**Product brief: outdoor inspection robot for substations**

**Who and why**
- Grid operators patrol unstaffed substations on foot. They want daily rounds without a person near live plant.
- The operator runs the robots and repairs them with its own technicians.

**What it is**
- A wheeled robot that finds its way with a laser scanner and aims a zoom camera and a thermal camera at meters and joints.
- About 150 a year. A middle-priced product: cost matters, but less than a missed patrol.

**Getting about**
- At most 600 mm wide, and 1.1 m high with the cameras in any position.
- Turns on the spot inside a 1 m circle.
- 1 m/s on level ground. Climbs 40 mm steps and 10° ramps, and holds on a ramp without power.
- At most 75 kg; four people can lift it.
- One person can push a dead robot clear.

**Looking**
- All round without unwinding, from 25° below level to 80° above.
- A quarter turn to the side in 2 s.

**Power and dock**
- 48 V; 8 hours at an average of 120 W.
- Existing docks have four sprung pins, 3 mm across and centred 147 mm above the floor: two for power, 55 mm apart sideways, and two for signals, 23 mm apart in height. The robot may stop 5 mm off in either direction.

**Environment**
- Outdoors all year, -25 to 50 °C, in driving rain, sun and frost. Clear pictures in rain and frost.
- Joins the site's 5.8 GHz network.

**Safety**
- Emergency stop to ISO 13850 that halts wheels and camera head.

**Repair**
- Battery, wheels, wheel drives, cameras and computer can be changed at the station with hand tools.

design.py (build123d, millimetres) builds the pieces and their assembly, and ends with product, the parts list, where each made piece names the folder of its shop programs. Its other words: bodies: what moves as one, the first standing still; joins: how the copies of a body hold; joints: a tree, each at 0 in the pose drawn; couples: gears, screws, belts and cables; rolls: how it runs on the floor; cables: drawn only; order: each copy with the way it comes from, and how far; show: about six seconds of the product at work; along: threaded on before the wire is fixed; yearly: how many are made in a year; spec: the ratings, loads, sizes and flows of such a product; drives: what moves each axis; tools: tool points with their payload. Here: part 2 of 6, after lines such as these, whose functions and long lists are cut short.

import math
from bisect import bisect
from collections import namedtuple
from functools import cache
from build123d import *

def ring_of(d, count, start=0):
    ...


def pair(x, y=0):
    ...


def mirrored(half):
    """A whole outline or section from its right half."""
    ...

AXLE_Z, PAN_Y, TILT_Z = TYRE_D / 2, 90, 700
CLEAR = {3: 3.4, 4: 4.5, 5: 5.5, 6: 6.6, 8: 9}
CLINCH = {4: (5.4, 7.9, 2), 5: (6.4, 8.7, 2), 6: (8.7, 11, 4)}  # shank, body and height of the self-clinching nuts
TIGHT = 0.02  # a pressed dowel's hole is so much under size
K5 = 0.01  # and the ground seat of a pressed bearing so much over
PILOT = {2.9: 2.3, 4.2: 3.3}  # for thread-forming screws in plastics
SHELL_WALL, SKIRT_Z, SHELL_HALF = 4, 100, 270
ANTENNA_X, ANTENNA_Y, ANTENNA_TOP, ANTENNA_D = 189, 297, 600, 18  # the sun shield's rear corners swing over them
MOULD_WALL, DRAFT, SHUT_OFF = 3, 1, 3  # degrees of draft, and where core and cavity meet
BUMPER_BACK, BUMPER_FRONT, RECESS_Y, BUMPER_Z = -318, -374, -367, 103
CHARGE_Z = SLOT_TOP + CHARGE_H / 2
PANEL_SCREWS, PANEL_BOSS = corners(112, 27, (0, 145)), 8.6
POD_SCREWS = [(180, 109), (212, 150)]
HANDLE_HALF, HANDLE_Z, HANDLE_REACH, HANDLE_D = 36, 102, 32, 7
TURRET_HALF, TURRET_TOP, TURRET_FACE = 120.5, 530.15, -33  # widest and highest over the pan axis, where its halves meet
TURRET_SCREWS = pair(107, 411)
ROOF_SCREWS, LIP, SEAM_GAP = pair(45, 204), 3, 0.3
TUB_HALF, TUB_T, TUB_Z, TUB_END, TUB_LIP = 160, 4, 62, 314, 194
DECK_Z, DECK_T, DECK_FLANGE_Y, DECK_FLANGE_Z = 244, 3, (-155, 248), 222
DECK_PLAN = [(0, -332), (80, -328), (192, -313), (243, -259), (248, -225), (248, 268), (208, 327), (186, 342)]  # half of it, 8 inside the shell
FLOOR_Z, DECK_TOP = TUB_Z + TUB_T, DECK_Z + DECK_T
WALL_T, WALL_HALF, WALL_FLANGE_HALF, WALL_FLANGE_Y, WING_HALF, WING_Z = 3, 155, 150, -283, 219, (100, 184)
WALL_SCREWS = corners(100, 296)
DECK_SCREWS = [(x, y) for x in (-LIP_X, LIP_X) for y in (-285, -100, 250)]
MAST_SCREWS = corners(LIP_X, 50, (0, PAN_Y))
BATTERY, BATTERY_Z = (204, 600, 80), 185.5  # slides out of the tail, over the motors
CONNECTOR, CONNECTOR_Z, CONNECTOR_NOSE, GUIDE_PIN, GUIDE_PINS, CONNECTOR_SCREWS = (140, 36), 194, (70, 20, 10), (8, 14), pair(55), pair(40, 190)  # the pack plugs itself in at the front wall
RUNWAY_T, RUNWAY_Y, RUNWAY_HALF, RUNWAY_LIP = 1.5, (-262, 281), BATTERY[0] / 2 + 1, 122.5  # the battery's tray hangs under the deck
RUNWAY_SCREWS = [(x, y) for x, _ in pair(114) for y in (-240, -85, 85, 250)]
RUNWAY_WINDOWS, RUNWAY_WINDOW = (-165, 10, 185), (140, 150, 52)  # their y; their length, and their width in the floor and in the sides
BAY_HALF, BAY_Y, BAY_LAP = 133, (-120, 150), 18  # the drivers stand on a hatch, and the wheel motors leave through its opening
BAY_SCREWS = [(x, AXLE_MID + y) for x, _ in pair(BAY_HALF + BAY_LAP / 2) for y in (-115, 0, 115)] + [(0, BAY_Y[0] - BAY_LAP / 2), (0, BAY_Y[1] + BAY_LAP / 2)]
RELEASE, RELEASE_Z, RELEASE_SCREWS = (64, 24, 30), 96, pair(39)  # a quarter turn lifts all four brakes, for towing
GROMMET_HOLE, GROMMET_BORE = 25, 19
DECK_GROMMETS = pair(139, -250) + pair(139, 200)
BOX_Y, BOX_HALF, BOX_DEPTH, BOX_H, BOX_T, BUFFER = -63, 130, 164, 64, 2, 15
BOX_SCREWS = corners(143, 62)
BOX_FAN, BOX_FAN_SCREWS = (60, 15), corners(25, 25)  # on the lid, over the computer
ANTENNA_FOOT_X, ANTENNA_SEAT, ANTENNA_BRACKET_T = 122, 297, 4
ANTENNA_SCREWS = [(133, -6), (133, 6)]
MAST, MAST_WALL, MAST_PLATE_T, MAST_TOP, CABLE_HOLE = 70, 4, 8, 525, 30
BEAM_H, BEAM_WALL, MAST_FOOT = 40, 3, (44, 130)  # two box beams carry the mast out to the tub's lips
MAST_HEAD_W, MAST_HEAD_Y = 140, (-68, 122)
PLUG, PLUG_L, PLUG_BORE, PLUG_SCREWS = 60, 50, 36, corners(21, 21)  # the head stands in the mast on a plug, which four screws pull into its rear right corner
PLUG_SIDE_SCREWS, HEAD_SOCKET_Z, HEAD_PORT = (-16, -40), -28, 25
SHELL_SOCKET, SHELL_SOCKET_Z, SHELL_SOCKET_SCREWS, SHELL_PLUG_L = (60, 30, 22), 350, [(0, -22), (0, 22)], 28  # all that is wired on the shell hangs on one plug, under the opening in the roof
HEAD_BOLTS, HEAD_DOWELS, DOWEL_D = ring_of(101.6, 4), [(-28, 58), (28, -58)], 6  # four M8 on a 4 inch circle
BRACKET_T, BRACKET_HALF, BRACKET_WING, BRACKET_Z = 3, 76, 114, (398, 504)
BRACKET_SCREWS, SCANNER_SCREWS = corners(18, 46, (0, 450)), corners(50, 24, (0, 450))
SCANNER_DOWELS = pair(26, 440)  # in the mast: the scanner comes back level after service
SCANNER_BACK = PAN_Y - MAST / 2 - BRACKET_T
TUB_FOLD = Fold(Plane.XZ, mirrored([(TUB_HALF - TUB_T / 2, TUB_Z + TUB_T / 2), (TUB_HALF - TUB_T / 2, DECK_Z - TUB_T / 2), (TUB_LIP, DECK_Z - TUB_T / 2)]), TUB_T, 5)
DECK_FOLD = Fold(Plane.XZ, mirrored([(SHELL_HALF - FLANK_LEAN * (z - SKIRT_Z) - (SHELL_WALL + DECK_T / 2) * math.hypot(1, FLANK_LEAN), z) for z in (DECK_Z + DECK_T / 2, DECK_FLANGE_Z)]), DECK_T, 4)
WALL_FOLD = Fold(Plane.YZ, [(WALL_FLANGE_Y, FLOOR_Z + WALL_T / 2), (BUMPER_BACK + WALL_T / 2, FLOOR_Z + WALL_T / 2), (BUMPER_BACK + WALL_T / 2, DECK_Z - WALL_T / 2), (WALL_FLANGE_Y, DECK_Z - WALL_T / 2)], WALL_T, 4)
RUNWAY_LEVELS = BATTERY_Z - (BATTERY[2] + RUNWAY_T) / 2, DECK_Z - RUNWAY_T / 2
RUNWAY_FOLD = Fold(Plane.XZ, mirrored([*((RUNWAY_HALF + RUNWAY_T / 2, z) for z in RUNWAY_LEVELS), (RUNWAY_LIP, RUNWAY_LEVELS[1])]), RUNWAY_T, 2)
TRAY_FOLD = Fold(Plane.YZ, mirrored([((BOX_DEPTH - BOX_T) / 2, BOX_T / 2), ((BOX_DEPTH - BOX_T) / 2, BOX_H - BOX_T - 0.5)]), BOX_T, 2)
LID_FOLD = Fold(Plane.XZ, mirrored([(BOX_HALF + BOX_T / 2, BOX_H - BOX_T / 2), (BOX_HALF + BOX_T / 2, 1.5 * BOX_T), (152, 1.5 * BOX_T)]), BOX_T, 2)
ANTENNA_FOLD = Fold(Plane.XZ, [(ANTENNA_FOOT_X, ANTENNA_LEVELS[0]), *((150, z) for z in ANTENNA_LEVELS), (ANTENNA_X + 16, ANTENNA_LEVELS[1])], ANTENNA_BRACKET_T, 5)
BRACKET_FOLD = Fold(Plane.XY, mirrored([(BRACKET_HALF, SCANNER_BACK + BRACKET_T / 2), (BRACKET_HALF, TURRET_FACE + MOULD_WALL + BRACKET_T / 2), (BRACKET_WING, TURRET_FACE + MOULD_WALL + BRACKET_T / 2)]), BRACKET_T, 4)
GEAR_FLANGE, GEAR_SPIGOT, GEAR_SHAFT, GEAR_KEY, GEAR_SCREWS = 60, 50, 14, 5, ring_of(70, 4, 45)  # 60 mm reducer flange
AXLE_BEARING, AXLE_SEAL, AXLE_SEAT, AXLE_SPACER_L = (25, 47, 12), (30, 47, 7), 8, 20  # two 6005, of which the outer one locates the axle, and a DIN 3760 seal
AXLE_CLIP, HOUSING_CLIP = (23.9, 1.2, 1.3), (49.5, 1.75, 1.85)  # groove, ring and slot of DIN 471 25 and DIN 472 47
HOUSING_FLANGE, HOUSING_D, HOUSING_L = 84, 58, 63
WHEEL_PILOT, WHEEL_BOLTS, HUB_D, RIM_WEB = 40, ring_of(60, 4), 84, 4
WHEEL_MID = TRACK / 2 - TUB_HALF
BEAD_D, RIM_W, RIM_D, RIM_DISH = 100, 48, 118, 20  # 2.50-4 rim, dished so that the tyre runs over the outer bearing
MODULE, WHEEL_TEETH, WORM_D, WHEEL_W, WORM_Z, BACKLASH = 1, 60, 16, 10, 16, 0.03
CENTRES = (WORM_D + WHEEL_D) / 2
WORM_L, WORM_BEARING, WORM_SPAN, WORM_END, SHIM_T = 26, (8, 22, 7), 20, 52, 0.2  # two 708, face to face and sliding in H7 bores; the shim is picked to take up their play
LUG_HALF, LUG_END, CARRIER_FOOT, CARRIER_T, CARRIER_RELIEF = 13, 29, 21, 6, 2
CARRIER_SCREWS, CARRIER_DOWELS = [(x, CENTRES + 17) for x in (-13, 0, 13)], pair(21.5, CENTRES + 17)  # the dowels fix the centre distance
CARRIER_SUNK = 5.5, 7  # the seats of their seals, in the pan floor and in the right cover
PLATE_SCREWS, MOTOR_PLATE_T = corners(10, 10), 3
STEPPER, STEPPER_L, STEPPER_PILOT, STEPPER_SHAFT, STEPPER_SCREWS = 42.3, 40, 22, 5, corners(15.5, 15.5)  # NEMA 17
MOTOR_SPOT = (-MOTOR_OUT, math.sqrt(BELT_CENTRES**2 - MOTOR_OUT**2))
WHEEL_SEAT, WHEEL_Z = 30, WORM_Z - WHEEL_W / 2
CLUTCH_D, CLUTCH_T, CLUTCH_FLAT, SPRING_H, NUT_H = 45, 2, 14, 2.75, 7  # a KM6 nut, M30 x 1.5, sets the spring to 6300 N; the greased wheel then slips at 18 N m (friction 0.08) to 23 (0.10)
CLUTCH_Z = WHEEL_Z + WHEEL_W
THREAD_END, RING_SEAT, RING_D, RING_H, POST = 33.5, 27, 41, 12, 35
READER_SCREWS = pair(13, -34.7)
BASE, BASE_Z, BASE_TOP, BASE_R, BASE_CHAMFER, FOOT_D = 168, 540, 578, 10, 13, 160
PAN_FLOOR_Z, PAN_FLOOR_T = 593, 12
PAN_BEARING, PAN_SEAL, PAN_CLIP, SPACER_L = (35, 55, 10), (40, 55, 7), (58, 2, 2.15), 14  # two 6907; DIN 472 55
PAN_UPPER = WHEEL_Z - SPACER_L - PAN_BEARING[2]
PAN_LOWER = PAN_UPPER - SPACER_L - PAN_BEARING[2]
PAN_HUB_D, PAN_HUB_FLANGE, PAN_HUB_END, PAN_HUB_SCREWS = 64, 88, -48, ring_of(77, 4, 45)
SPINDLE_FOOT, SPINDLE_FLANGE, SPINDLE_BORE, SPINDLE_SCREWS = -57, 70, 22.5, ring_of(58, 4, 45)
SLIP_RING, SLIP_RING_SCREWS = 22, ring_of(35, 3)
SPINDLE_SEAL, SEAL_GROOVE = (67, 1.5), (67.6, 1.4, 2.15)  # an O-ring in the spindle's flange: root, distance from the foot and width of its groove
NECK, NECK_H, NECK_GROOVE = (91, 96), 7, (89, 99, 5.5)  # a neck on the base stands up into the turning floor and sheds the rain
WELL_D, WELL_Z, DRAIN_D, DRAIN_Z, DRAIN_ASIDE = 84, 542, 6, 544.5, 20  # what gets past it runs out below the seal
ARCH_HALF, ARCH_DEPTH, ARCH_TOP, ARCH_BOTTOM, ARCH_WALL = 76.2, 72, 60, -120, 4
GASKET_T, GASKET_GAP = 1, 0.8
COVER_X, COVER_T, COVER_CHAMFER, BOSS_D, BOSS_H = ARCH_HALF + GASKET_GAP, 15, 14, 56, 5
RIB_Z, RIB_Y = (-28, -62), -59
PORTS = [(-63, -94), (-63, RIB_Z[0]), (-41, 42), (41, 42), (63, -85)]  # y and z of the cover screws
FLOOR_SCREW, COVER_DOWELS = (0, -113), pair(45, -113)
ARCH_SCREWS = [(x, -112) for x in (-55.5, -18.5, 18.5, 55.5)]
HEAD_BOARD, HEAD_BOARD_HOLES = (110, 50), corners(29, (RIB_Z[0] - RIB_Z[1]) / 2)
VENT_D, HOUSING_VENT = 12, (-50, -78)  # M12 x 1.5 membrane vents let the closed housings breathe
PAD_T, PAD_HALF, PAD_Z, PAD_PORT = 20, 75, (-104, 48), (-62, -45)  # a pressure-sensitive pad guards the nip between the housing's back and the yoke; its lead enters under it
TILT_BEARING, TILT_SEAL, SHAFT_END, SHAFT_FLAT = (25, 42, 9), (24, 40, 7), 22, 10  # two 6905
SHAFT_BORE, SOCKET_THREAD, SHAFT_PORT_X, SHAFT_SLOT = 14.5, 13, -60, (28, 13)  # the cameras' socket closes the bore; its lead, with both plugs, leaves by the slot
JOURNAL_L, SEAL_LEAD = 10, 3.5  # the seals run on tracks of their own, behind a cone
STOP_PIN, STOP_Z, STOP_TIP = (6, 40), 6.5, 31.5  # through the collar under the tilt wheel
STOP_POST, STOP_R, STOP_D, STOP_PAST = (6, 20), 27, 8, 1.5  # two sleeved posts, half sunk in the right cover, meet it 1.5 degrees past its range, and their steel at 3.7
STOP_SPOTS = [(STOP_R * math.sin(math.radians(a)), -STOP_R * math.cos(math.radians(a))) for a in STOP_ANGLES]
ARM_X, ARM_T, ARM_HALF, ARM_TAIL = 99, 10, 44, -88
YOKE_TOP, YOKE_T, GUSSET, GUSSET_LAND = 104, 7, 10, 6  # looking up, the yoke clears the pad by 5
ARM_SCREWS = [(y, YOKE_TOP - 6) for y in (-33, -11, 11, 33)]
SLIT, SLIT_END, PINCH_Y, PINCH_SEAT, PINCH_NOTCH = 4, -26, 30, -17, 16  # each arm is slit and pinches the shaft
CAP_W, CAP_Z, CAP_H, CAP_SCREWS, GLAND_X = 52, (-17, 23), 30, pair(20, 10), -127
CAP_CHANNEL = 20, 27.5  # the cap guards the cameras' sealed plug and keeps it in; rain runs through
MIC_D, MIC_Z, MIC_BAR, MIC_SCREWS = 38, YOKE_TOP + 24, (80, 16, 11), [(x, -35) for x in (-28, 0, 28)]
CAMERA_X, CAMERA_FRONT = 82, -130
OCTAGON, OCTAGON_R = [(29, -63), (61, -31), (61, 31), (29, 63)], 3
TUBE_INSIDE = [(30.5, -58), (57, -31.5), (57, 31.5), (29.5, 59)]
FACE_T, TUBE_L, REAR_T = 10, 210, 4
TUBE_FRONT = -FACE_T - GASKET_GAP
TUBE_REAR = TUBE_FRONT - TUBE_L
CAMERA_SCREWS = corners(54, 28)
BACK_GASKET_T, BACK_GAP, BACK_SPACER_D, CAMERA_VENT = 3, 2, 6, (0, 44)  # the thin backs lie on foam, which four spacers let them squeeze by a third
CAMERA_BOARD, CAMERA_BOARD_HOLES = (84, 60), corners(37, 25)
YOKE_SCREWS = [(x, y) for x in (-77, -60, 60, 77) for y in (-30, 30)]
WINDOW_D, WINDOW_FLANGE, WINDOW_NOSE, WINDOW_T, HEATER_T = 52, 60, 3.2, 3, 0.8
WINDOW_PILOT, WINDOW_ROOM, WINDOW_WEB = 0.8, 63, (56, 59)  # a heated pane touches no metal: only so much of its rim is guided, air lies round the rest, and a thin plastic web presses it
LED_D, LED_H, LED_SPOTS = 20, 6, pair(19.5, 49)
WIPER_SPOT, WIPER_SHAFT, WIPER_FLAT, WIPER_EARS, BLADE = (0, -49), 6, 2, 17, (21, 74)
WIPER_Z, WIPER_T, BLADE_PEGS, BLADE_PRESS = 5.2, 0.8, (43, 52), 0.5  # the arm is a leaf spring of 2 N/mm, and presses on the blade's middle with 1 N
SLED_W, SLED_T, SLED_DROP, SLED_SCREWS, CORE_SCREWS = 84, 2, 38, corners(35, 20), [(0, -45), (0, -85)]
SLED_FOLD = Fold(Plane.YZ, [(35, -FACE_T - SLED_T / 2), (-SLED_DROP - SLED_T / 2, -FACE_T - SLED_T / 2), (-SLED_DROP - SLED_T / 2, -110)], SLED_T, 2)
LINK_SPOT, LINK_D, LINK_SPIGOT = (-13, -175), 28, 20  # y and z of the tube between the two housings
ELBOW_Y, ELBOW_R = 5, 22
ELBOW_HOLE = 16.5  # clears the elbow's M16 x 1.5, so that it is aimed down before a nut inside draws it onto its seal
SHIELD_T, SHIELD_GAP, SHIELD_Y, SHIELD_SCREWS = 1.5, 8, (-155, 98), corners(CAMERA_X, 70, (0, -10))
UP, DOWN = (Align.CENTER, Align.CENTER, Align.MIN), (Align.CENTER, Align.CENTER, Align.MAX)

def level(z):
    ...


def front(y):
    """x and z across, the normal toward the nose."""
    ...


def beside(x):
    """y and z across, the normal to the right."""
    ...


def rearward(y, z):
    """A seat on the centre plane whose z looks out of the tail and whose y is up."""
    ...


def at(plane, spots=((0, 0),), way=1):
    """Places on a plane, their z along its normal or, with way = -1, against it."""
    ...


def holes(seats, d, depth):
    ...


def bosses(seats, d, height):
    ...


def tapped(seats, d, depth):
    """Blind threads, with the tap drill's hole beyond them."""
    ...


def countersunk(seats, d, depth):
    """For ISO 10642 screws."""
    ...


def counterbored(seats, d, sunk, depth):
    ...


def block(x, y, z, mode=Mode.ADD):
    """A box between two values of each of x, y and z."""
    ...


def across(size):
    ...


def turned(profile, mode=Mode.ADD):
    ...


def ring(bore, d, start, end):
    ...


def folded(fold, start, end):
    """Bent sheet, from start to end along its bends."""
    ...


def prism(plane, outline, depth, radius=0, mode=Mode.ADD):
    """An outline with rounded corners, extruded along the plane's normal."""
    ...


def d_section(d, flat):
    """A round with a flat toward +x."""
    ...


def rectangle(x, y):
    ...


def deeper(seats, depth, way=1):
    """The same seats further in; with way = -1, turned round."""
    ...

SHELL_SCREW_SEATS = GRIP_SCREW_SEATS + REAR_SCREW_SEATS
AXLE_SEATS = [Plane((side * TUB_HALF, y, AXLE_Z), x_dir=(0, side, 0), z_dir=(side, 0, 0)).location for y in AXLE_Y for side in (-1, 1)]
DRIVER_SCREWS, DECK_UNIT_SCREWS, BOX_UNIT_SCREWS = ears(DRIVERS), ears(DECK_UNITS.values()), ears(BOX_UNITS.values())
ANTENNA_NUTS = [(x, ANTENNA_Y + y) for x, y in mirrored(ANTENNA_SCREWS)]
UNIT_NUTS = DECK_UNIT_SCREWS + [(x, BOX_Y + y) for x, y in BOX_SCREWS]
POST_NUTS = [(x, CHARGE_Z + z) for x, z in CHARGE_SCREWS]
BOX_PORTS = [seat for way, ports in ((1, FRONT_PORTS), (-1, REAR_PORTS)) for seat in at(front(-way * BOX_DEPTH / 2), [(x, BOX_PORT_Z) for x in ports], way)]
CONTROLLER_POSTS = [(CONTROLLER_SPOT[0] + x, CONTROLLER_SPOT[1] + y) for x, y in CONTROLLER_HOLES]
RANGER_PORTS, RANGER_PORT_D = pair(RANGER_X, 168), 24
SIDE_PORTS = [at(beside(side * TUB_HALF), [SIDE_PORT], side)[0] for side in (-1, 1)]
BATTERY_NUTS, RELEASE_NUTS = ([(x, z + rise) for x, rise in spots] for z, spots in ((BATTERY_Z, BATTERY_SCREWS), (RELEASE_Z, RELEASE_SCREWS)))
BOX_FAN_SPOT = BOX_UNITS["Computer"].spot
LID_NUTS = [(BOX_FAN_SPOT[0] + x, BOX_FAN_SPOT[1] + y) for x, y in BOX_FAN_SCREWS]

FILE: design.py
def each(frames, places):
    """The places in each of the frames."""
    return [frame * place for frame in frames for place in places]


@cache
def make_tub():
    with BuildPart() as tub:
        folded(TUB_FOLD, -TUB_END, TUB_END)
        holes(AXLE_SEATS, GEAR_SPIGOT + 0.4, TUB_T)
        holes(each(AXLE_SEATS, at(Plane.XY, GEAR_SCREWS)), CLEAR[5], TUB_T)
        holes(SIDE_PORTS, GROMMET_HOLE, TUB_T)
        prism(level(TUB_Z), rectangle(across(2 * BAY_HALF), BAY_Y), TUB_T, 10, Mode.SUBTRACT)
        for z, spots, d in ((FLOOR_Z, WALL_SCREWS, CLEAR[5]), (FLOOR_Z, BAY_SCREWS, CLINCH[5][0]), (DECK_Z, DECK_SCREWS, CLINCH[5][0]), (DECK_Z, MAST_SCREWS, CLINCH[6][0])):
            holes(at(level(z), spots), d, TUB_T)
    return tub.part


@cache
def end_wall(wings):
    with BuildPart() as wall:
        folded(WALL_FOLD, -WALL_FLANGE_HALF, WALL_FLANGE_HALF)
        prism(front(BUMPER_BACK + WALL_T), rectangle(across(2 * WALL_HALF), (FLOOR_Z + 14, DECK_Z - 14)), WALL_T, 2)
        if wings:
            prism(front(BUMPER_BACK + WALL_T), rectangle(across(2 * WING_HALF), WING_Z), WALL_T, 4)
        for z in (FLOOR_Z + WALL_T, DECK_Z):
            holes(at(level(z), WALL_SCREWS[::2]), CLINCH[5][0], WALL_T)
    return wall.part


@cache
def make_front_wall():
    face = front(BUMPER_BACK)
    with BuildPart() as wall:
        add(end_wall(True))
        holes(at(face, PANEL_SCREWS + mirrored(POD_SCREWS) + pair(HANDLE_HALF, HANDLE_Z) + CONNECTOR_SCREWS), CLEAR[4], WALL_T)
        holes(at(face, POST_NUTS), CLINCH[4][0], WALL_T)
        with BuildSketch(face), Locations(*[(x, z + RANGER_PORT_D) for x, z in RANGER_PORTS]):
            SlotCenterToCenter(2 * RANGER_PORT_D, RANGER_PORT_D, rotation=90)
        extrude(amount=-WALL_T, mode=Mode.SUBTRACT)
        holes(at(face, [(0, CHARGE_Z)]), GROMMET_HOLE, WALL_T)
    return wall.part


@cache
def make_rear_wall():
    face = front(BUMPER_BACK)
    with BuildPart() as wall:
        add(end_wall(False))
        holes(at(level(DECK_Z), [(x, -y) for x, y in ANTENNA_NUTS]) + at(face, RELEASE_NUTS), CLINCH[4][0], WALL_T)
        holes(at(face, BATTERY_NUTS), CLINCH[5][0], WALL_T)
        with BuildSketch(face):
            with Locations((0, BATTERY_Z)):
                RectangleRounded(BATTERY[0] + 2, BATTERY[2] + 2, 4)
            with Locations((0, RELEASE_Z)):
                RectangleRounded(RELEASE[0] + 1, RELEASE[1] + 1, 3)
        extrude(amount=-WALL_T, mode=Mode.SUBTRACT)
    return wall.part


@cache
def make_deck():
    with BuildPart() as deck:
        folded(DECK_FOLD, -DECK_FLANGE_Y[1], -DECK_FLANGE_Y[0])
        prism(level(DECK_Z), mirrored(DECK_PLAN), DECK_T)
        holes(deeper(SHELL_SCREW_SEATS, SHELL_WALL - 1), CLINCH[5][0], DECK_T + 2)
        for spots, d in ((WALL_SCREWS + DECK_SCREWS + ANTENNA_NUTS, CLEAR[5]), (MAST_SCREWS, CLEAR[6]), (RUNWAY_SCREWS, CLEAR[4]), (DECK_GROMMETS, GROMMET_HOLE), (UNIT_NUTS, CLINCH[4][0])):
            holes(at(level(DECK_TOP), spots), d, DECK_T)
    return deck.part


@cache
def make_drive_hatch():
    with BuildPart() as hatch:
        prism(level(-TUB_T), rectangle(across(2 * (BAY_HALF + BAY_LAP)), (BAY_Y[0] - BAY_LAP, BAY_Y[1] + BAY_LAP)), TUB_T, 12)
        holes(at(Plane.XY, BAY_SCREWS), CLEAR[5] + 0.5, TUB_T)
        holes(at(Plane.XY, DRIVER_SCREWS), 4, TUB_T)
    return hatch.part


@cache
def make_battery_tray():
    length, in_floor, in_side = RUNWAY_WINDOW
    with BuildPart() as tray:
        folded(RUNWAY_FOLD, -RUNWAY_Y[1], -RUNWAY_Y[0])
        holes(at(level(DECK_Z), RUNWAY_SCREWS), CLINCH[4][0], RUNWAY_T)
        with BuildSketch(level(RUNWAY_LEVELS[0])), Locations(*[(0, y) for y in RUNWAY_WINDOWS]):
            RectangleRounded(in_floor, length, 12)
        extrude(amount=RUNWAY_T, both=True, mode=Mode.SUBTRACT)
        with BuildSketch(Plane.YZ), Locations(*[(y, sum(RUNWAY_LEVELS) / 2) for y in RUNWAY_WINDOWS]):
            RectangleRounded(length, in_side, 12)
        extrude(amount=RUNWAY_LIP, both=True, mode=Mode.SUBTRACT)
    return tray.part


@cache
def make_electronics_tray():
    with BuildPart() as tray:
        folded(TRAY_FOLD, *across(2 * BOX_HALF - 1))
        prism(Plane.XY, rectangle(across(2 * LID_FOLD.path[-1][0]), across(BOX_DEPTH - 14)), BOX_T, 4)
        for spots, d in ((BOX_SCREWS, CLEAR[4]), (BOX_UNIT_SCREWS, CLINCH[4][0]), (CONTROLLER_POSTS, CLEAR[3])):
            holes(at(level(BOX_T), spots), d, BOX_T)
        holes(BOX_PORTS, GROMMET_HOLE, BOX_T)
    return tray.part


@cache
def make_electronics_lid():
    with BuildPart() as lid:
        folded(LID_FOLD, *across(BOX_DEPTH))
        holes(at(level(2 * BOX_T), BOX_SCREWS), CLEAR[4] + 1, BOX_T)
        holes(at(level(BOX_H), [BOX_FAN_SPOT]), BOX_FAN[0] - 3, BOX_T)
        holes(at(level(BOX_H), LID_NUTS), CLINCH[4][0], BOX_T)
        with BuildSketch(beside(-BOX_HALF - BOX_T)):  # vents in both ends
            with Locations((0, BOX_H / 2 + 2)), GridLocations(12, 0, 10, 1):
                SlotOverall(20, 4, rotation=90)
        extrude(amount=2 * (BOX_HALF + BOX_T), mode=Mode.SUBTRACT)
    return lid.part


@cache
def make_antenna_bracket():
    with BuildPart() as bracket:
        folded(ANTENNA_FOLD, *across(34))
        holes(at(level(DECK_TOP + ANTENNA_BRACKET_T), ANTENNA_SCREWS), CLEAR[4], ANTENNA_BRACKET_T)
        holes(at(level(ANTENNA_SEAT), [(ANTENNA_X, 0)]), 16.3, ANTENNA_BRACKET_T)  # N-type bulkhead, 5/8-24
    return bracket.part


@cache
def make_mast_foot():
    with BuildPart() as foot:
        prism(Plane.XY, rectangle((TUB_LIP - MAST_FOOT[0], TUB_LIP), across(MAST_FOOT[1])), MAST_PLATE_T, 8)
        holes(at(level(MAST_PLATE_T), [(x, y - PAN_Y) for x, y in MAST_SCREWS if x > 0]), CLEAR[6], MAST_PLATE_T)
    return foot.part


MAST_Z, BEAM_X = (DECK_TOP + MAST_PLATE_T, MAST_TOP - MAST_PLATE_T), (MAST / 2, TUB_LIP - 6)
PLUG_SIDES = MAST / 2 - MAST_WALL - PLUG, MAST / 2 - MAST_WALL
PLUG_SEATS = [seat for z in PLUG_SIDE_SCREWS for seat in at(front(MAST / 2), [(0, MAST_Z[1] + z)], -1) + at(beside(MAST / 2), [(0, MAST_Z[1] + z)])]
HEAD_SOCKET_SEAT = Plane((PLUG_SIDES[0], 0, MAST_Z[1] + HEAD_SOCKET_Z), x_dir=(0, -1, 0), z_dir=(-1, 0, 0)).location


@cache
def make_mast_beam():
    with BuildPart() as beam:
        with BuildSketch(beside(BEAM_X[0])):
            Rectangle(MAST, BEAM_H)
            Rectangle(MAST - 2 * BEAM_WALL, BEAM_H - 2 * BEAM_WALL, mode=Mode.SUBTRACT)
        extrude(amount=BEAM_X[1] - BEAM_X[0])
    return beam.part


@cache
def make_mast_tube():  # open at its foot, so that it drains
    with BuildPart() as tube:
        with BuildSketch(level(MAST_Z[0])):
            Rectangle(MAST, MAST)
            Rectangle(MAST - 2 * MAST_WALL, MAST - 2 * MAST_WALL, mode=Mode.SUBTRACT)
        extrude(amount=MAST_Z[1] - MAST_Z[0])
        holes(at(beside(-MAST / 2), [(0, MAST_Z[1] + HEAD_SOCKET_Z)], -1), HEAD_PORT, MAST_WALL)
        holes(PLUG_SEATS, CLEAR[6], MAST_WALL)
        holes(at(front(-MAST / 2), BRACKET_SCREWS) + at(Plane(rearward(MAST / 2, SHELL_SOCKET_Z)), SHELL_SOCKET_SCREWS), 4, MAST_WALL)
        holes(at(front(-MAST / 2), SCANNER_DOWELS), 4 - TIGHT, MAST_WALL)
    return tube.part


@cache
def make_mast_head():
    with BuildPart() as plate:
        prism(level(-MAST_PLATE_T), rectangle(across(MAST_HEAD_W), MAST_HEAD_Y), MAST_PLATE_T, 16)
        for spots, d in (([(0, 0)], CABLE_HOLE), (HEAD_BOLTS, CLEAR[8]), (HEAD_DOWELS, DOWEL_D - TIGHT), ([(x, y - PAN_Y) for x, y in ROOF_SCREWS], 4)):
            holes(at(Plane.XY, spots), d, MAST_PLATE_T)
        countersunk(at(Plane.XY, PLUG_SCREWS), 6, MAST_PLATE_T)
    return plate.part


@cache
def make_mast_plug():
    top = level(MAST_Z[1])
    with BuildPart() as plug:
        prism(top, rectangle(PLUG_SIDES, PLUG_SIDES), -PLUG_L, 3)
        chamfer(plug.faces().sort_by(Axis.Z)[0].edges(), 1)
        holes(at(top), PLUG_BORE, PLUG_L)
        tapped(at(top, PLUG_SCREWS), 6, 14)
        holes(deeper(PLUG_SEATS, MAST_WALL), 6, PLUG / 2 - 10)
        holes([HEAD_SOCKET_SEAT], 16, PLUG / 2 - 10)  # M16 x 1.5
    return plug.part


@cache
def make_scanner_bracket():
    with BuildPart() as bracket:
        folded(BRACKET_FOLD, *BRACKET_Z)
        for spots, d in ((BRACKET_SCREWS, 4), (SCANNER_SCREWS, 5)):  # with play, since the dowels place the scanner
            holes(at(front(SCANNER_BACK), spots), CLEAR[d] + 0.5, BRACKET_T)
        holes(at(front(SCANNER_BACK), SCANNER_DOWELS), 4.3, BRACKET_T)
        holes(at(front(TURRET_FACE + MOULD_WALL), TURRET_SCREWS), CLINCH[4][0], BRACKET_T)
    return bracket.part


# ================================================================ wheel drive
OUTER_BEARING_Z = AXLE_SEAT + AXLE_BEARING[2] + AXLE_SPACER_L
AXLE_SHOULDER, HOUSING_GROOVE, KEYWAY_END = OUTER_BEARING_Z + AXLE_BEARING[2], (OUTER_BEARING_Z - HOUSING_CLIP[2], OUTER_BEARING_Z), 34
RIM_SPLIT, INNER_BARREL, OUTER_BARREL = WHEEL_MID + RIM_DISH, RIM_W / 2 + RIM_DISH, RIM_W / 2 - RIM_DISH
HUB_FACE, AXLE_END, AXLE_JOURNAL = RIM_SPLIT - RIM_WEB, RIM_SPLIT + RIM_WEB + 1, AXLE_BEARING[0] + K5
HOUSING_PROFILE = [  # the reducer's recess and the bearings' seat open to the same end, and are bored in one chucking
    (GEAR_SPIGOT + 0.03, 0, 0.5), (HOUSING_FLANGE, 0, 0.5), (HOUSING_FLANGE, 8, 0.5), (HOUSING_D, 8), (HOUSING_D, HOUSING_L, 0.5), (AXLE_SEAL[1], HOUSING_L, 0.7),
    (AXLE_SEAL[1], AXLE_SHOULDER + 2), (42, AXLE_SHOULDER + 2), (42, AXLE_SHOULDER), (AXLE_BEARING[1], AXLE_SHOULDER),
    (AXLE_BEARING[1], HOUSING_GROOVE[1]), *((HOUSING_CLIP[0], z) for z in HOUSING_GROOVE[::-1]), (AXLE_BEARING[1], HOUSING_GROOVE[0]), (AXLE_BEARING[1], 4, 0.7), (GEAR_SPIGOT + 0.03, 4),
]

AXLE_PROFILE = [
    (GEAR_SHAFT, 4, 0.5), (AXLE_JOURNAL, 4, 0.7), (AXLE_JOURNAL, AXLE_SEAT - AXLE_CLIP[2]), (AXLE_CLIP[0], AXLE_SEAT - AXLE_CLIP[2]), (AXLE_CLIP[0], AXLE_SEAT), (AXLE_JOURNAL, AXLE_SEAT),
    (AXLE_JOURNAL, AXLE_SHOULDER), (AXLE_SEAL[0], AXLE_SHOULDER, 0.7), (AXLE_SEAL[0], HOUSING_L + 1), (HUB_D, HOUSING_L + 1, 0.5), (HUB_D, HUB_FACE, 0.5),
    (WHEEL_PILOT - 0.06, HUB_FACE), (WHEEL_PILOT - 0.06, AXLE_END, 1), (20, AXLE_END, 0.5), (20, KEYWAY_END), (GEAR_SHAFT, KEYWAY_END),
]
AXLE_SPACER_PROFILE = [(AXLE_BEARING[0] + 0.1, 0, 0.4), (AXLE_SEAL[0], 0), (AXLE_SEAL[0], AXLE_SPACER_L), (AXLE_BEARING[0] + 0.1, AXLE_SPACER_L, 0.4)]
KEYWAY_TOP = GEAR_SHAFT / 2 + 2.3  # DIN 6885


@cache
def make_axle_housing():
    with BuildPart() as housing:
        turned(HOUSING_PROFILE)
        holes(at(level(8), GEAR_SCREWS), CLEAR[5], 8)
    return housing.part


@cache
def make_stub_axle():
    with BuildPart() as axle:
        turned(AXLE_PROFILE)
        block((0, KEYWAY_TOP), across(GEAR_KEY), (0, KEYWAY_END + 1), Mode.SUBTRACT)
        holes(at(level(HUB_FACE), WHEEL_BOLTS), 6, HUB_FACE - HOUSING_L - 1)
        holes(at(level(HUB_FACE), GEAR_SCREWS), 9.5, HUB_FACE - HOUSING_L - 1)  # for the screws behind
    return axle.part


@cache
def make_axle_spacer():
    with BuildPart() as spacer:
        turned(AXLE_SPACER_PROFILE)
    return spacer.part


def rim_profile(barrel):
    return [(WHEEL_PILOT, 0, 0.5), (BEAD_D, 0, 1), (BEAD_D, barrel), (RIM_D, barrel, 1), (RIM_D, barrel + 4, 1), (BEAD_D - 8, barrel + 4, 1.5), (BEAD_D - 8, RIM_WEB, 2), (WHEEL_PILOT, RIM_WEB, 0.5)]


def rim_half(barrel):
    with BuildPart() as rim:
        turned(rim_profile(barrel))
        holes(at(level(RIM_WEB), WHEEL_BOLTS), CLEAR[6], RIM_WEB)
    return rim.part


@cache
def make_inner_rim():
    return rim_half(INNER_BARREL)


@cache
def make_outer_rim():
    return rim_half(OUTER_BARREL)


# ================================================================ worm drive, the same for pan and tilt
WORM_FRAME = Plane((0, CENTRES, WORM_Z), x_dir=(0, -1, 0), z_dir=(-1, 0, 0)).location  # z along the worm to its pulley, x to the wheel, y up
PLATE_Z = WORM_SPAN + WORM_BEARING[2]


@cache
def make_worm_carrier():
    inner, outer = CENTRES - LUG_HALF, CENTRES + LUG_HALF
    with BuildPart() as carrier:
        prism(Plane.XY, [(-PLATE_Z, inner), (LUG_END, inner), (LUG_END, outer), (LUG_END - 4, CENTRES + CARRIER_FOOT), (-PLATE_Z, CENTRES + CARRIER_FOOT)], CARRIER_T)
        for lug in ((-PLATE_Z, -WORM_SPAN), (WORM_SPAN, LUG_END)):
            block(lug, (inner, outer), (0, WORM_Z + LUG_HALF))
        prism(level(CARRIER_T), rectangle(across(2 * WORM_SPAN), (inner - 6, outer + 1)), -CARRIER_RELIEF, 3, Mode.SUBTRACT)  # lets the far bearing pass
        mouth = [WORM_FRAME * Pos(0, 0, PLATE_Z)]
        holes(mouth, WORM_BEARING[1], 2 * PLATE_Z)
        holes(mouth, 15, PLATE_Z + LUG_END)
        with Locations(*mouth):
            Cone(WORM_BEARING[1] / 2, WORM_BEARING[1] / 2 + 0.4, 0.4, align=DOWN, mode=Mode.SUBTRACT)
        holes(each(mouth, at(Plane.XY, PLATE_SCREWS)), 3, WORM_BEARING[2])
        holes(at(level(CARRIER_T), CARRIER_SCREWS), 4, CARRIER_T)
        holes(at(level(CARRIER_T), CARRIER_DOWELS), 4.02, CARRIER_T)
    return carrier.part


@cache
def make_motor_plate():
    (x, y), half = MOTOR_SPOT, STEPPER / 2 - 0.6
    outline = [(-LUG_HALF - 1, -LUG_HALF - 1), (LUG_HALF + 1, -LUG_HALF - 1), (LUG_HALF + 1, y - half), (x + half, y + half), (x - half, y + half), (x - half, y - half), (-LUG_HALF - 1, y - half)]
    with BuildPart() as plate:
        prism(Plane.XY, outline, MOTOR_PLATE_T, 2)
        holes(at(level(MOTOR_PLATE_T)), 16, MOTOR_PLATE_T)  # its rim holds the bearing's outer ring
        holes(at(level(MOTOR_PLATE_T), PLATE_SCREWS), CLEAR[3], MOTOR_PLATE_T)
        with BuildSketch(), Locations(MOTOR_SPOT):  # slots, to tighten the belt
            SlotCenterToCenter(1.6, STEPPER_PILOT + 0.4, rotation=90)
            with Locations(*STEPPER_SCREWS):
                SlotCenterToCenter(1.6, CLEAR[3], rotation=90)
        extrude(amount=MOTOR_PLATE_T, mode=Mode.SUBTRACT)
    return plate.part


@cache
def make_clutch_plate():
    with BuildPart() as plate:
        with BuildSketch():
            Circle(CLUTCH_D / 2)
            add(d_section(WHEEL_SEAT + 0.2, CLUTCH_FLAT + 0.1), rotation=180, mode=Mode.SUBTRACT)
        extrude(amount=CLUTCH_T)
    return plate.part


# ================================================================ pan
SPINDLE_TOP, SPINDLE_COLLAR = POST + RING_H, PAN_HUB_END - 1
GROOVE_Z = SPINDLE_FOOT + SEAL_GROOVE[1], SPINDLE_FOOT + SEAL_GROOVE[1] + SEAL_GROOVE[2]
SPINDLE_PROFILE = [
    (SPINDLE_BORE, SPINDLE_FOOT, 0.5), (SPINDLE_FLANGE - 0.04, SPINDLE_FOOT, 0.5), (SPINDLE_FLANGE - 0.04, GROOVE_Z[0]), *((SEAL_GROOVE[0], z) for z in GROOVE_Z), (SPINDLE_FLANGE - 0.04, GROOVE_Z[1]),
    (SPINDLE_FLANGE - 0.04, SPINDLE_COLLAR, 0.5), (PAN_SEAL[0], SPINDLE_COLLAR), (PAN_SEAL[0], PAN_LOWER, 0.7),
    (PAN_BEARING[0], PAN_LOWER), (PAN_BEARING[0], WHEEL_Z - 1, 0.7), (WHEEL_SEAT, WHEEL_Z - 1), (WHEEL_SEAT, THREAD_END, 1), (RING_SEAT, THREAD_END), (RING_SEAT, SPINDLE_TOP, 0.5), (SPINDLE_BORE, SPINDLE_TOP, 0.5),
]
PAN_HUB_PROFILE = [
    (PAN_BEARING[1], PAN_HUB_END, 0.7), (PAN_HUB_D + 2, PAN_HUB_END, 0.5), (PAN_HUB_D + 2, -PAN_FLOOR_T - 6), (PAN_HUB_FLANGE, -PAN_FLOOR_T - 6, 0.5), (PAN_HUB_FLANGE, -PAN_FLOOR_T, 0.5),
    (PAN_HUB_D - 0.04, -PAN_FLOOR_T), (PAN_HUB_D - 0.04, -0.5, 0.7), (50, -0.5), (50, PAN_UPPER + PAN_BEARING[2]), (PAN_BEARING[1], PAN_UPPER + PAN_BEARING[2]),
    (PAN_BEARING[1], PAN_LOWER), (PAN_CLIP[0], PAN_LOWER), (PAN_CLIP[0], PAN_LOWER - PAN_CLIP[2]), (PAN_BEARING[1], PAN_LOWER - PAN_CLIP[2]),
]
INNER_SPACER_PROFILE = [(PAN_BEARING[0] + 0.1, 0, 0.4), (40, 0), (40, SPACER_L), (PAN_BEARING[0] + 0.1, SPACER_L, 0.4)]
OUTER_SPACER_PROFILE = [(50, 0), (PAN_BEARING[1] - 0.1, 0, 0.4), (PAN_BEARING[1] - 0.1, SPACER_L, 0.4), (50, SPACER_L)]
SPINDLE_SEAT = PAN_FLOOR_Z + SPINDLE_FOOT
BASE_POCKETS = ring_of(120, 4, 45)
DRAINS, DRAIN_L = [Rot(0, 0, turn) * at(beside(BASE / 2), [(DRAIN_ASIDE, DRAIN_Z)])[0] for turn in (0, 90, 180)], 50  # to both sides and the back


@cache
def make_pan_base():
    with BuildPart() as base:
        prism(level(BASE_Z), rectangle(across(BASE), across(BASE)), BASE_TOP - BASE_Z, BASE_R + BASE_CHAMFER / 2)
        chamfer(base.faces().sort_by(Axis.Z)[-1].edges(), BASE_CHAMFER)
        bosses(at(level(MAST_TOP)), FOOT_D, BASE_Z - MAST_TOP)
        top, under = at(level(BASE_TOP)), level(MAST_TOP)
        bosses(top, NECK[1], NECK_H)
        holes(deeper(top, -NECK_H), NECK[0], NECK_H + 11)
        holes(top, WELL_D, BASE_TOP - WELL_Z)
        holes(top, SPINDLE_FLANGE, BASE_TOP - SPINDLE_SEAT)
        with Locations(*at(level(WELL_Z))):  # leads the O-ring in
            Cone(SPINDLE_FLANGE / 2, SPINDLE_FLANGE / 2 + 1, 1, align=DOWN, mode=Mode.SUBTRACT)
        holes(DRAINS, DRAIN_D, DRAIN_L)
        holes(top, 45, BASE_TOP - MAST_TOP)
        counterbored(at(under, SPINDLE_SCREWS, -1), 5, 5.5, SPINDLE_SEAT - MAST_TOP)
        tapped(at(under, HEAD_BOLTS, -1), 8, 16)
        holes(at(under, HEAD_DOWELS[:1], -1), DOWEL_D + 0.02, 12)
        holes(at(under, HEAD_DOWELS[1:], -1), DOWEL_D + 0.3, 12)  # the second dowel only clocks the head
        holes(at(under, BASE_POCKETS, -1), 26, 36)
    return base.part


@cache
def make_pan_spindle():
    with BuildPart() as spindle:
        turned(SPINDLE_PROFILE)
        block((-WHEEL_SEAT, -CLUTCH_FLAT), across(WHEEL_SEAT), (CLUTCH_Z - 0.5, SPINDLE_TOP), Mode.SUBTRACT)
        holes(at(level(SPINDLE_FOOT), SPINDLE_SCREWS, -1), 5, SPINDLE_COLLAR - SPINDLE_FOOT)
        tapped(at(level(SPINDLE_FOOT), SLIP_RING_SCREWS, -1), 3, 5.5)
    return spindle.part


@cache
def make_pan_hub():
    with BuildPart() as hub:
        turned(PAN_HUB_PROFILE)
        holes(at(level(-PAN_FLOOR_T), PAN_HUB_SCREWS), CLEAR[5], 6)
    return hub.part


@cache
def make_inner_spacer():
    with BuildPart() as spacer:
        turned(INNER_SPACER_PROFILE)
    return spacer.part


@cache
def make_outer_spacer():
    with BuildPart() as spacer:
        turned(OUTER_SPACER_PROFILE)
    return spacer.part


FLOOR_DEPTH, FLOOR_RISE = ARCH_DEPTH - ARCH_WALL - GASKET_GAP, TILT_Z - PAN_FLOOR_Z
ARCH_SEATS = [seat for way in (1, -1) for seat in at(front(-way * ARCH_DEPTH), ARCH_SCREWS, way)]


@cache
def make_pan_floor():
    with BuildPart() as floor:
        Box(2 * ARCH_HALF, 2 * FLOOR_DEPTH, PAN_FLOOR_T, align=DOWN)
        bore = PAN_HUB_D
        turned([(0, 0), (bore, 0), (bore, 0.5 - PAN_FLOOR_T), (bore + 1, -PAN_FLOOR_T), (0, -PAN_FLOOR_T)], Mode.SUBTRACT)
        turned(ring(*NECK_GROOVE[:2], -PAN_FLOOR_T, NECK_GROOVE[2] - PAN_FLOOR_T), Mode.SUBTRACT)
        holes(at(Plane.XY, CARRIER_DOWELS), 4 - TIGHT, PAN_FLOOR_T)
        holes(at(Plane.XY, PAN_HUB_SCREWS), 5, PAN_FLOOR_T)
        holes(at(Plane.XY, READER_SCREWS), 4, PAN_FLOOR_T)
        counterbored(at(level(-PAN_FLOOR_T), CARRIER_SCREWS, -1), 4, CARRIER_SUNK[0], PAN_FLOOR_T)
        lifted = [Pos(0, 0, FLOOR_RISE)]
        tapped(each(lifted, deeper(ARCH_SEATS, ARCH_DEPTH - FLOOR_DEPTH)), 3, 7)
        for side in (-1, 1):
            tapped(each(lifted, at(beside(side * ARCH_HALF), [FLOOR_SCREW], side)), 4, 13)
            holes(each(lifted, at(beside(side * ARCH_HALF), COVER_DOWELS, side)), 4 - TIGHT, 7)
    return floor.part


def arch_outline(inset=0):
    """The side view of the pan housing: a box with a barrel top."""
    with BuildSketch() as side:
        Polygon(*rectangle(across(2 * (ARCH_DEPTH - inset)), (ARCH_BOTTOM, ARCH_TOP - inset)), align=None)
        fillet(side.vertices().group_by(Axis.Y)[-1], ARCH_TOP - inset)
    return side.sketch


@cache
def arch_section():
    """The extruded profile: a wall with five screw ports and two ribs for the board."""
    with BuildSketch() as section:
        add(arch_outline())
        add(arch_outline(ARCH_WALL), mode=Mode.SUBTRACT)
        with Locations(*[(RIB_Y, z) for z in RIB_Z]):
            Rectangle(RIB_Y + ARCH_DEPTH - 1, 9, align=(Align.MAX, Align.CENTER))
        with Locations(*[port for port in PORTS if port[1] not in RIB_Z]):
            Circle(5.8)
        with Locations(*[(math.copysign(ARCH_DEPTH - 5, y), z) for y, z in PORTS if z < RIB_Z[1]]):
            Rectangle(8, 11.6)
    return section.sketch


BOARD_SEATS = at(front(-ARCH_DEPTH), [(x, sum(RIB_Z) / 2 + z) for x, z in HEAD_BOARD_HOLES])
HOUSING_VENT_SEAT = at(front(-ARCH_DEPTH), [HOUSING_VENT])


@cache
def make_pan_housing():  # extruded, not cast, at this number
    with BuildPart() as arch:
        with BuildSketch(Plane.YZ):
            add(arch_section())
        extrude(amount=ARCH_HALF, both=True)
        for side in (-1, 1):
            tapped(at(beside(side * ARCH_HALF), PORTS, side), 4, 13)
        countersunk(ARCH_SEATS, 3, ARCH_WALL)
        countersunk(BOARD_SEATS, 3, ARCH_DEPTH + RIB_Y)
        holes(HOUSING_VENT_SEAT, VENT_D, ARCH_WALL)
        holes(at(front(ARCH_DEPTH), [PAD_PORT], -1), 4, ARCH_WALL)
    return arch.part


@cache
def make_side_gasket():
    with BuildPart() as gasket:
        with BuildSketch():
            add(arch_outline())
            add(arch_outline(ARCH_WALL), mode=Mode.SUBTRACT)
            with Locations((0, ARCH_BOTTOM)):
                Rectangle(2 * ARCH_DEPTH - 2, -FLOOR_RISE - ARCH_BOTTOM, align=(Align.CENTER, Align.MIN))
            with Locations(*PORTS):
                Circle(5.8)
            with Locations(*PORTS, FLOOR_SCREW, *COVER_DOWELS):
                Circle(CLEAR[4] / 2, mode=Mode.SUBTRACT)
        extrude(amount=GASKET_T / 2, both=True)
    return gasket.part


@cache
def make_floor_gasket():  # on each long edge of the floor, from side gasket to side gasket; the screws draw the housing's free legs onto it
    with BuildPart() as gasket:
        prism(level(-GASKET_T / 2), rectangle(across(2 * ARCH_HALF), (-FLOOR_RISE - PAN_FLOOR_T, -FLOOR_RISE)), GASKET_T)
        holes(at(level(GASKET_T / 2), ARCH_SCREWS), CLEAR[3], GASKET_T)
    return gasket.part


COVER_POCKET, COVER_SEAT = (rectangle(across(92), (-98, -44)), 9), 4  # the pocket that lightens a cover, and the metal under its screws' heads
TILT_FRAME = Plane((COVER_X, 0, 0), x_dir=(0, 0, 1), z_dir=(-1, 0, 0)).location
WAVE_H = 1  # the room of the wave washer that preloads the tilt bearings; its waves are drawn flat


def side_cover(side):
    """A cover of the pan housing, with its tilt bearing and seal."""
    inner, outer = beside(side * COVER_X), beside(side * (COVER_X + COVER_T))
    with BuildPart() as cover:
        with BuildSketch(inner):
            add(arch_outline())
        extrude(amount=side * COVER_T)
        chamfer([e for e in cover.faces().sort_by(Axis.X)[-(side > 0)].edges() if e.center().Z > ARCH_BOTTOM + 1], COVER_CHAMFER)
        bosses(at(outer, way=side), BOSS_D, BOSS_H)
        mouth, lip = at(inner, way=-side), deeper(at(outer, way=side), -BOSS_H)
        for seat, d, depth in ((mouth, TILT_BEARING[1], TILT_BEARING[2] + WAVE_H * (side < 0)), (lip, TILT_SEAL[1], TILT_SEAL[2] + 0.5)):
            holes(seat, d, depth)
            with Locations(*seat):
                Cone(d / 2, d / 2 + 0.5, 0.5, align=DOWN, mode=Mode.SUBTRACT)
        holes(mouth, 36, COVER_T + BOSS_H)
        prism(inner, COVER_POCKET[0], side * COVER_POCKET[1], 9, Mode.SUBTRACT)
        counterbored(at(outer, PORTS + [FLOOR_SCREW], side), 4, COVER_T - COVER_SEAT, COVER_T)
        holes(at(inner, COVER_DOWELS, -side), 4.02, 8)
    return cover.part


@cache
def make_right_cover():
    with BuildPart() as cover:
        add(side_cover(1))
        counterbored(each([TILT_FRAME], at(level(-COVER_T), CARRIER_SCREWS, -1)), 4, CARRIER_SUNK[1], COVER_T)
        holes(each([TILT_FRAME], at(Plane.XY, CARRIER_DOWELS)), 4 - TIGHT, COVER_T)
        tapped(each([TILT_FRAME], at(Plane.XY, READER_SCREWS)), 4, 9.5)
        holes(each([TILT_FRAME], at(Plane.XY, STOP_SPOTS)), STOP_POST[0] - TIGHT, STOP_POST[1] / 2 + 1)
    return cover.part


@cache
def make_left_cover():
    return side_cover(-1)


# ================================================================ tilt: the shaft has the frame of its worm drive, so z runs to the left
SHAFT_RIGHT, SHAFT_LEFT = COVER_X - ARM_X - ARM_T + 0.5, COVER_X + ARM_X + ARM_T - 0.5
SHAFT_PORT, SHAFT_COLLAR, SHAFT_JOURNAL = COVER_X - SHAFT_PORT_X, 39, TILT_BEARING[0] + K5
SHAFT_BORE_END = SHAFT_PORT - 0.3 * SHAFT_BORE
SHAFT_STEPS = [  # diameter and x, outward from a bearing's shoulder
    (SHAFT_JOURNAL, COVER_X), (SHAFT_JOURNAL, COVER_X + JOURNAL_L), (TILT_SEAL[0], COVER_X + JOURNAL_L + 1.5), (TILT_SEAL[0], ARM_X - SEAL_LEAD), (SHAFT_END - 0.02, ARM_X),
]
SHAFT_PROFILE = [
    (0, SHAFT_RIGHT), (SHAFT_END - 0.02, SHAFT_RIGHT, 0.7), *((d, COVER_X - x) for d, x in SHAFT_STEPS[::-1]), (29, 0), (29, 2), (SHAFT_COLLAR, 2, 0.5), (SHAFT_COLLAR, WHEEL_Z, 0.5),
    (WHEEL_SEAT, WHEEL_Z), (WHEEL_SEAT, THREAD_END, 1), (RING_SEAT, THREAD_END), (RING_SEAT, 2 * COVER_X), *((d, COVER_X + x) for d, x in SHAFT_STEPS),
    (SHAFT_END - 0.02, SHAFT_LEFT, 0.7), (16, SHAFT_LEFT), (16, SHAFT_LEFT - SOCKET_THREAD), (SHAFT_BORE, SHAFT_LEFT - SOCKET_THREAD), (SHAFT_BORE, SHAFT_PORT), (0, SHAFT_BORE_END),  # M16 x 1.5
]
SHAFT_FLATS = [(SHAFT_FLAT, SHAFT_RIGHT, COVER_X - ARM_X), (CLUTCH_FLAT, CLUTCH_Z - 0.5, THREAD_END), (SHAFT_FLAT, COVER_X + ARM_X - 0.5, SHAFT_LEFT)]


@cache
def make_tilt_shaft():
    with BuildPart() as shaft:
        turned(SHAFT_PROFILE)
        for flat, start, end in SHAFT_FLATS:
            block((-WHEEL_SEAT, -flat), across(WHEEL_SEAT), (start, end), Mode.SUBTRACT)
        with BuildSketch(Plane.YZ), Locations((0, SHAFT_PORT)):
            SlotOverall(*SHAFT_SLOT, rotation=90)
        extrude(amount=-WHEEL_SEAT, mode=Mode.SUBTRACT)
        holes(at(front(-SHAFT_COLLAR), [(0, STOP_Z)]), STOP_PIN[0] - TIGHT, 2 * SHAFT_COLLAR)
        tapped(at(level(SHAFT_RIGHT), way=-1), 6, 14)
    return shaft.part


PINCH_SEATS = at(level(PINCH_SEAT), pair(ARM_X + ARM_T / 2, PINCH_Y), -1)


def yoke_arm(side):
    corner = math.sqrt((SHAFT_END / 2) ** 2 - SHAFT_FLAT**2)
    with BuildPart() as arm:
        with BuildSketch(beside(side * ARM_X)):
            with Locations((0, ARM_TAIL + ARM_HALF)):
                Circle(ARM_HALF)
                Rectangle(2 * ARM_HALF, YOKE_TOP - ARM_TAIL - ARM_HALF, align=(Align.CENTER, Align.MIN))
        extrude(amount=side * ARM_T)
        with BuildSketch(beside(side * ARM_X)):  # sits on the shaft's flat; the corners are relieved for the cutter
            Circle(SHAFT_END / 2)
            with Locations((0, -SHAFT_FLAT - 0.01)):
                Rectangle(SHAFT_END, SHAFT_END, align=(Align.CENTER, Align.MAX), mode=Mode.SUBTRACT)
            with Locations(*pair(corner - 0.4, 1.3 - SHAFT_FLAT)):
                Circle(1.7)
            with Locations((SLIT_END + ARM_HALF, 0)):
                SlotOverall(2 * ARM_HALF, SLIT)
        extrude(amount=side * ARM_T, mode=Mode.SUBTRACT)
        prism(beside(side * ARM_X), rectangle((PINCH_NOTCH, 2 * ARM_HALF), (2 * ARM_TAIL, PINCH_SEAT)), side * ARM_T, 9, Mode.SUBTRACT)  # room for the key
        seat = [PINCH_SEATS[side > 0]]
        holes(seat, CLEAR[5], -PINCH_SEAT)
        tapped(deeper(seat, SLIT / 2 - PINCH_SEAT), 5, 13)
        countersunk(at(beside(side * (ARM_X + ARM_T)), ARM_SCREWS, side), 4, ARM_T)
    return arm.part


@cache
def make_right_arm():
    return yoke_arm(1)


@cache
def make_left_arm():
    with BuildPart() as arm:
        add(yoke_arm(-1))
        holes(at(beside(-ARM_X), CAP_SCREWS), 4, ARM_T)
    return arm.part


@cache
def make_yoke_plate():
    under = YOKE_TOP - YOKE_T
    section = mirrored([(ARM_X - GUSSET_LAND - GUSSET, under), (ARM_X - GUSSET_LAND, under - GUSSET), (ARM_X, under - GUSSET), (ARM_X, YOKE_TOP)])
    with BuildPart() as plate:
        prism(front(ARM_HALF), section, 2 * ARM_HALF)
        for side in (-1, 1):
            tapped(at(beside(side * ARM_X), ARM_SCREWS, side), 4, 11.5)
        countersunk(at(level(under), YOKE_SCREWS, -1), 4, YOKE_T)
        holes(at(level(YOKE_TOP), MIC_SCREWS), CLEAR[3], YOKE_T)
    return plate.part


@cache
def make_cable_cap():
    face, (width, depth) = -ARM_X - ARM_T, CAP_CHANNEL
    with BuildPart() as cap:
        prism(beside(face), rectangle(across(CAP_W), CAP_Z), -CAP_H, 6)
        block((face, face - depth), across(width), CAP_Z, Mode.SUBTRACT)
        counterbored(at(beside(face - CAP_H), CAP_SCREWS, -1), 4, CAP_H - 8, CAP_H)
    return cap.part


MIC_SEAT = at(front(-ARM_HALF + 1), [(0, MIC_Z)])


@cache
def make_microphone_holder():
    width, depth, height = MIC_BAR
    with BuildPart() as holder:
        prism(front(-ARM_HALF + 1), rectangle(across(width), (YOKE_TOP, YOKE_TOP + height)), -depth, 2)
        bosses(deeper(MIC_SEAT, depth), MIC_D, depth)
        holes(MIC_SEAT, 10.3, 7)
        holes(MIC_SEAT, 5, depth)
        holes(at(level(YOKE_TOP), MIC_SCREWS, -1), PILOT[2.9], 8)
    return holder.part


# ================================================================ cameras
@cache
def tube_section(sealing=False):
    """The extruded octagon with its four screw ports, or the gasket that lies on it."""
    with BuildSketch() as section:
        Polygon(*mirrored(OCTAGON), align=None)
        fillet(section.vertices(), OCTAGON_R)
        Polygon(*mirrored([(x - 0.8 * sealing, y * (1 - 0.01 * sealing)) for x, y in TUBE_INSIDE]), align=None, mode=Mode.SUBTRACT)
        with Locations(*CAMERA_SCREWS):
            Circle(4.8)
            if sealing:
                Circle(CLEAR[3] / 2, mode=Mode.SUBTRACT)
    return section.sketch


def camera_tube(side):
    """The housing on that side of the head."""
    wide, high = OCTAGON[1][0], OCTAGON[-1][1]
    with BuildPart() as tube:
        with BuildSketch(level(TUBE_REAR)):
            add(tube_section())
        extrude(amount=TUBE_L)
        tapped(at(level(TUBE_FRONT), CAMERA_SCREWS) + at(level(TUBE_REAR), CAMERA_SCREWS, -1), 3, 10)
        for way, spots in ((1, YOKE_SCREWS), (-1, SHIELD_SCREWS)):
            holes(at(front(-way * high), [(x - side * CAMERA_X, CAMERA_FRONT - y) for x, y in spots if x * side > 0], way), 4, 6)
        holes(at(beside(-side * wide), [LINK_SPOT], -side), LINK_SPIGOT, 5)
    return tube.part


ELBOW_SEAT = at(beside(-OCTAGON[1][0]), [(ELBOW_Y, CAMERA_FRONT)], -1)


@cache
def make_zoom_housing():
    with BuildPart() as tube:
        add(camera_tube(-1))
        holes(ELBOW_SEAT, ELBOW_HOLE, 5)
    return tube.part


@cache
def make_thermal_housing():
    return camera_tube(1)


@cache
def make_camera_gasket():
    with BuildPart() as gasket:
        extrude(tube_section(True), GASKET_T / 2, both=True)
    return gasket.part


@cache
def make_back_gasket():
    with BuildPart() as gasket:
        extrude(tube_section(True), BACK_GASKET_T / 2, both=True)
        holes(at(level(BACK_GASKET_T / 2), CAMERA_SCREWS), BACK_SPACER_D, BACK_GASKET_T)
    return gasket.part


@cache
def make_thermal_face():
    with BuildPart() as face:
        prism(level(-FACE_T), mirrored(OCTAGON), FACE_T, OCTAGON_R)
        countersunk(at(Plane.XY, CAMERA_SCREWS), 3, FACE_T)
        holes(at(Plane.XY), WINDOW_D, FACE_T)
        holes(at(level(-FACE_T), way=-1), WINDOW_FLANGE + 0.4, FACE_T - WINDOW_NOSE + 1.2)  # the O-ring is squeezed to 1.2
        holes(at(level(-FACE_T), way=-1), WINDOW_ROOM, FACE_T - WINDOW_NOSE - WINDOW_PILOT)
        tapped(at(level(-FACE_T), SLED_SCREWS, -1), 3, 6.5)
    return face.part


WIPER_SCREWS = pair(WIPER_EARS, WIPER_SPOT[1])


@cache
def make_zoom_face():
    with BuildPart() as face:
        add(make_thermal_face())
        holes(at(Plane.XY, LED_SPOTS), LED_D + 0.2, LED_H)
        holes(at(Plane.XY, LED_SPOTS), 4, FACE_T)
        holes(at(Plane.XY, [WIPER_SPOT]), WIPER_SHAFT + 0.1, FACE_T)
        holes(at(level(-FACE_T), [WIPER_SPOT], -1), WIPER_SHAFT + 2.4, 2)  # for the O-ring
        tapped(at(level(-FACE_T), WIPER_SCREWS, -1), 3, 6.5)
    return face.part


@cache
def make_camera_back():
    with BuildPart() as plate:
        prism(Plane.XY, mirrored(OCTAGON), REAR_T, OCTAGON_R)
        countersunk(at(level(REAR_T), CAMERA_SCREWS + CAMERA_BOARD_HOLES), 3, REAR_T)
        holes(at(level(REAR_T), [CAMERA_VENT]), VENT_D, REAR_T)
    return plate.part


WINDOW_RING_T = FACE_T - WINDOW_NOSE - WINDOW_T - HEATER_T
WINDOW_RING_PROFILE = [(WINDOW_WEB[0], 0), (WINDOW_ROOM - 0.2, 0), (WINDOW_ROOM - 0.2, 1), (WINDOW_WEB[1], 1), (WINDOW_WEB[1], WINDOW_RING_T), (WINDOW_WEB[0], WINDOW_RING_T)]


@cache
def make_window_ring():  # keeps the heater's warmth out of the sled
    with BuildPart() as ring:
        turned(WINDOW_RING_PROFILE)
    return ring.part


@cache
def make_camera_sled():  # its upright presses the window ring
    with BuildPart() as sled:
        folded(SLED_FOLD, *across(SLED_W))
        holes(at(level(-FACE_T)), WINDOW_D - 2, SLED_T)
        holes(at(level(-FACE_T), SLED_SCREWS), CLEAR[3], SLED_T)
        holes(at(front(-SLED_DROP - SLED_T), CORE_SCREWS), CLEAR[3], SLED_T)
    return sled.part


LINK_HALF = CAMERA_X - OCTAGON[1][0] - 0.2  # sealant fills the gap at each shoulder
LINK_PROFILE = [(14, -LINK_HALF - 4, 0.5), (LINK_SPIGOT - 0.1, -LINK_HALF - 4, 0.5), (LINK_SPIGOT - 0.1, -LINK_HALF), (LINK_D, -LINK_HALF), (LINK_D, LINK_HALF),
                (LINK_SPIGOT - 0.1, LINK_HALF), (LINK_SPIGOT - 0.1, LINK_HALF + 4, 0.5), (14, LINK_HALF + 4, 0.5)]

@cache
def make_link_tube():
    with BuildPart() as tube:
        turned(LINK_PROFILE)
        holes(at(beside(-LINK_D / 2), way=-1), 4, LINK_D / 2)  # for the microphone's lead
    return tube.part


@cache
def make_wiper_arm():
    with BuildPart() as arm:
        with BuildSketch():
            Circle(6)
            Polygon((0, -3.5), (BLADE_PEGS[1], -3), (BLADE_PEGS[1], 3), (0, 3.5), align=None)
            with Locations((BLADE_PEGS[1], 0)):
                Circle(3)
            add(d_section(WIPER_SHAFT + 0.16, WIPER_FLAT + 0.08), mode=Mode.SUBTRACT)
        extrude(amount=WIPER_T)
        holes(at(level(WIPER_T), [(x, 0) for x in BLADE_PEGS]), 2.5, WIPER_T)
    return arm.part
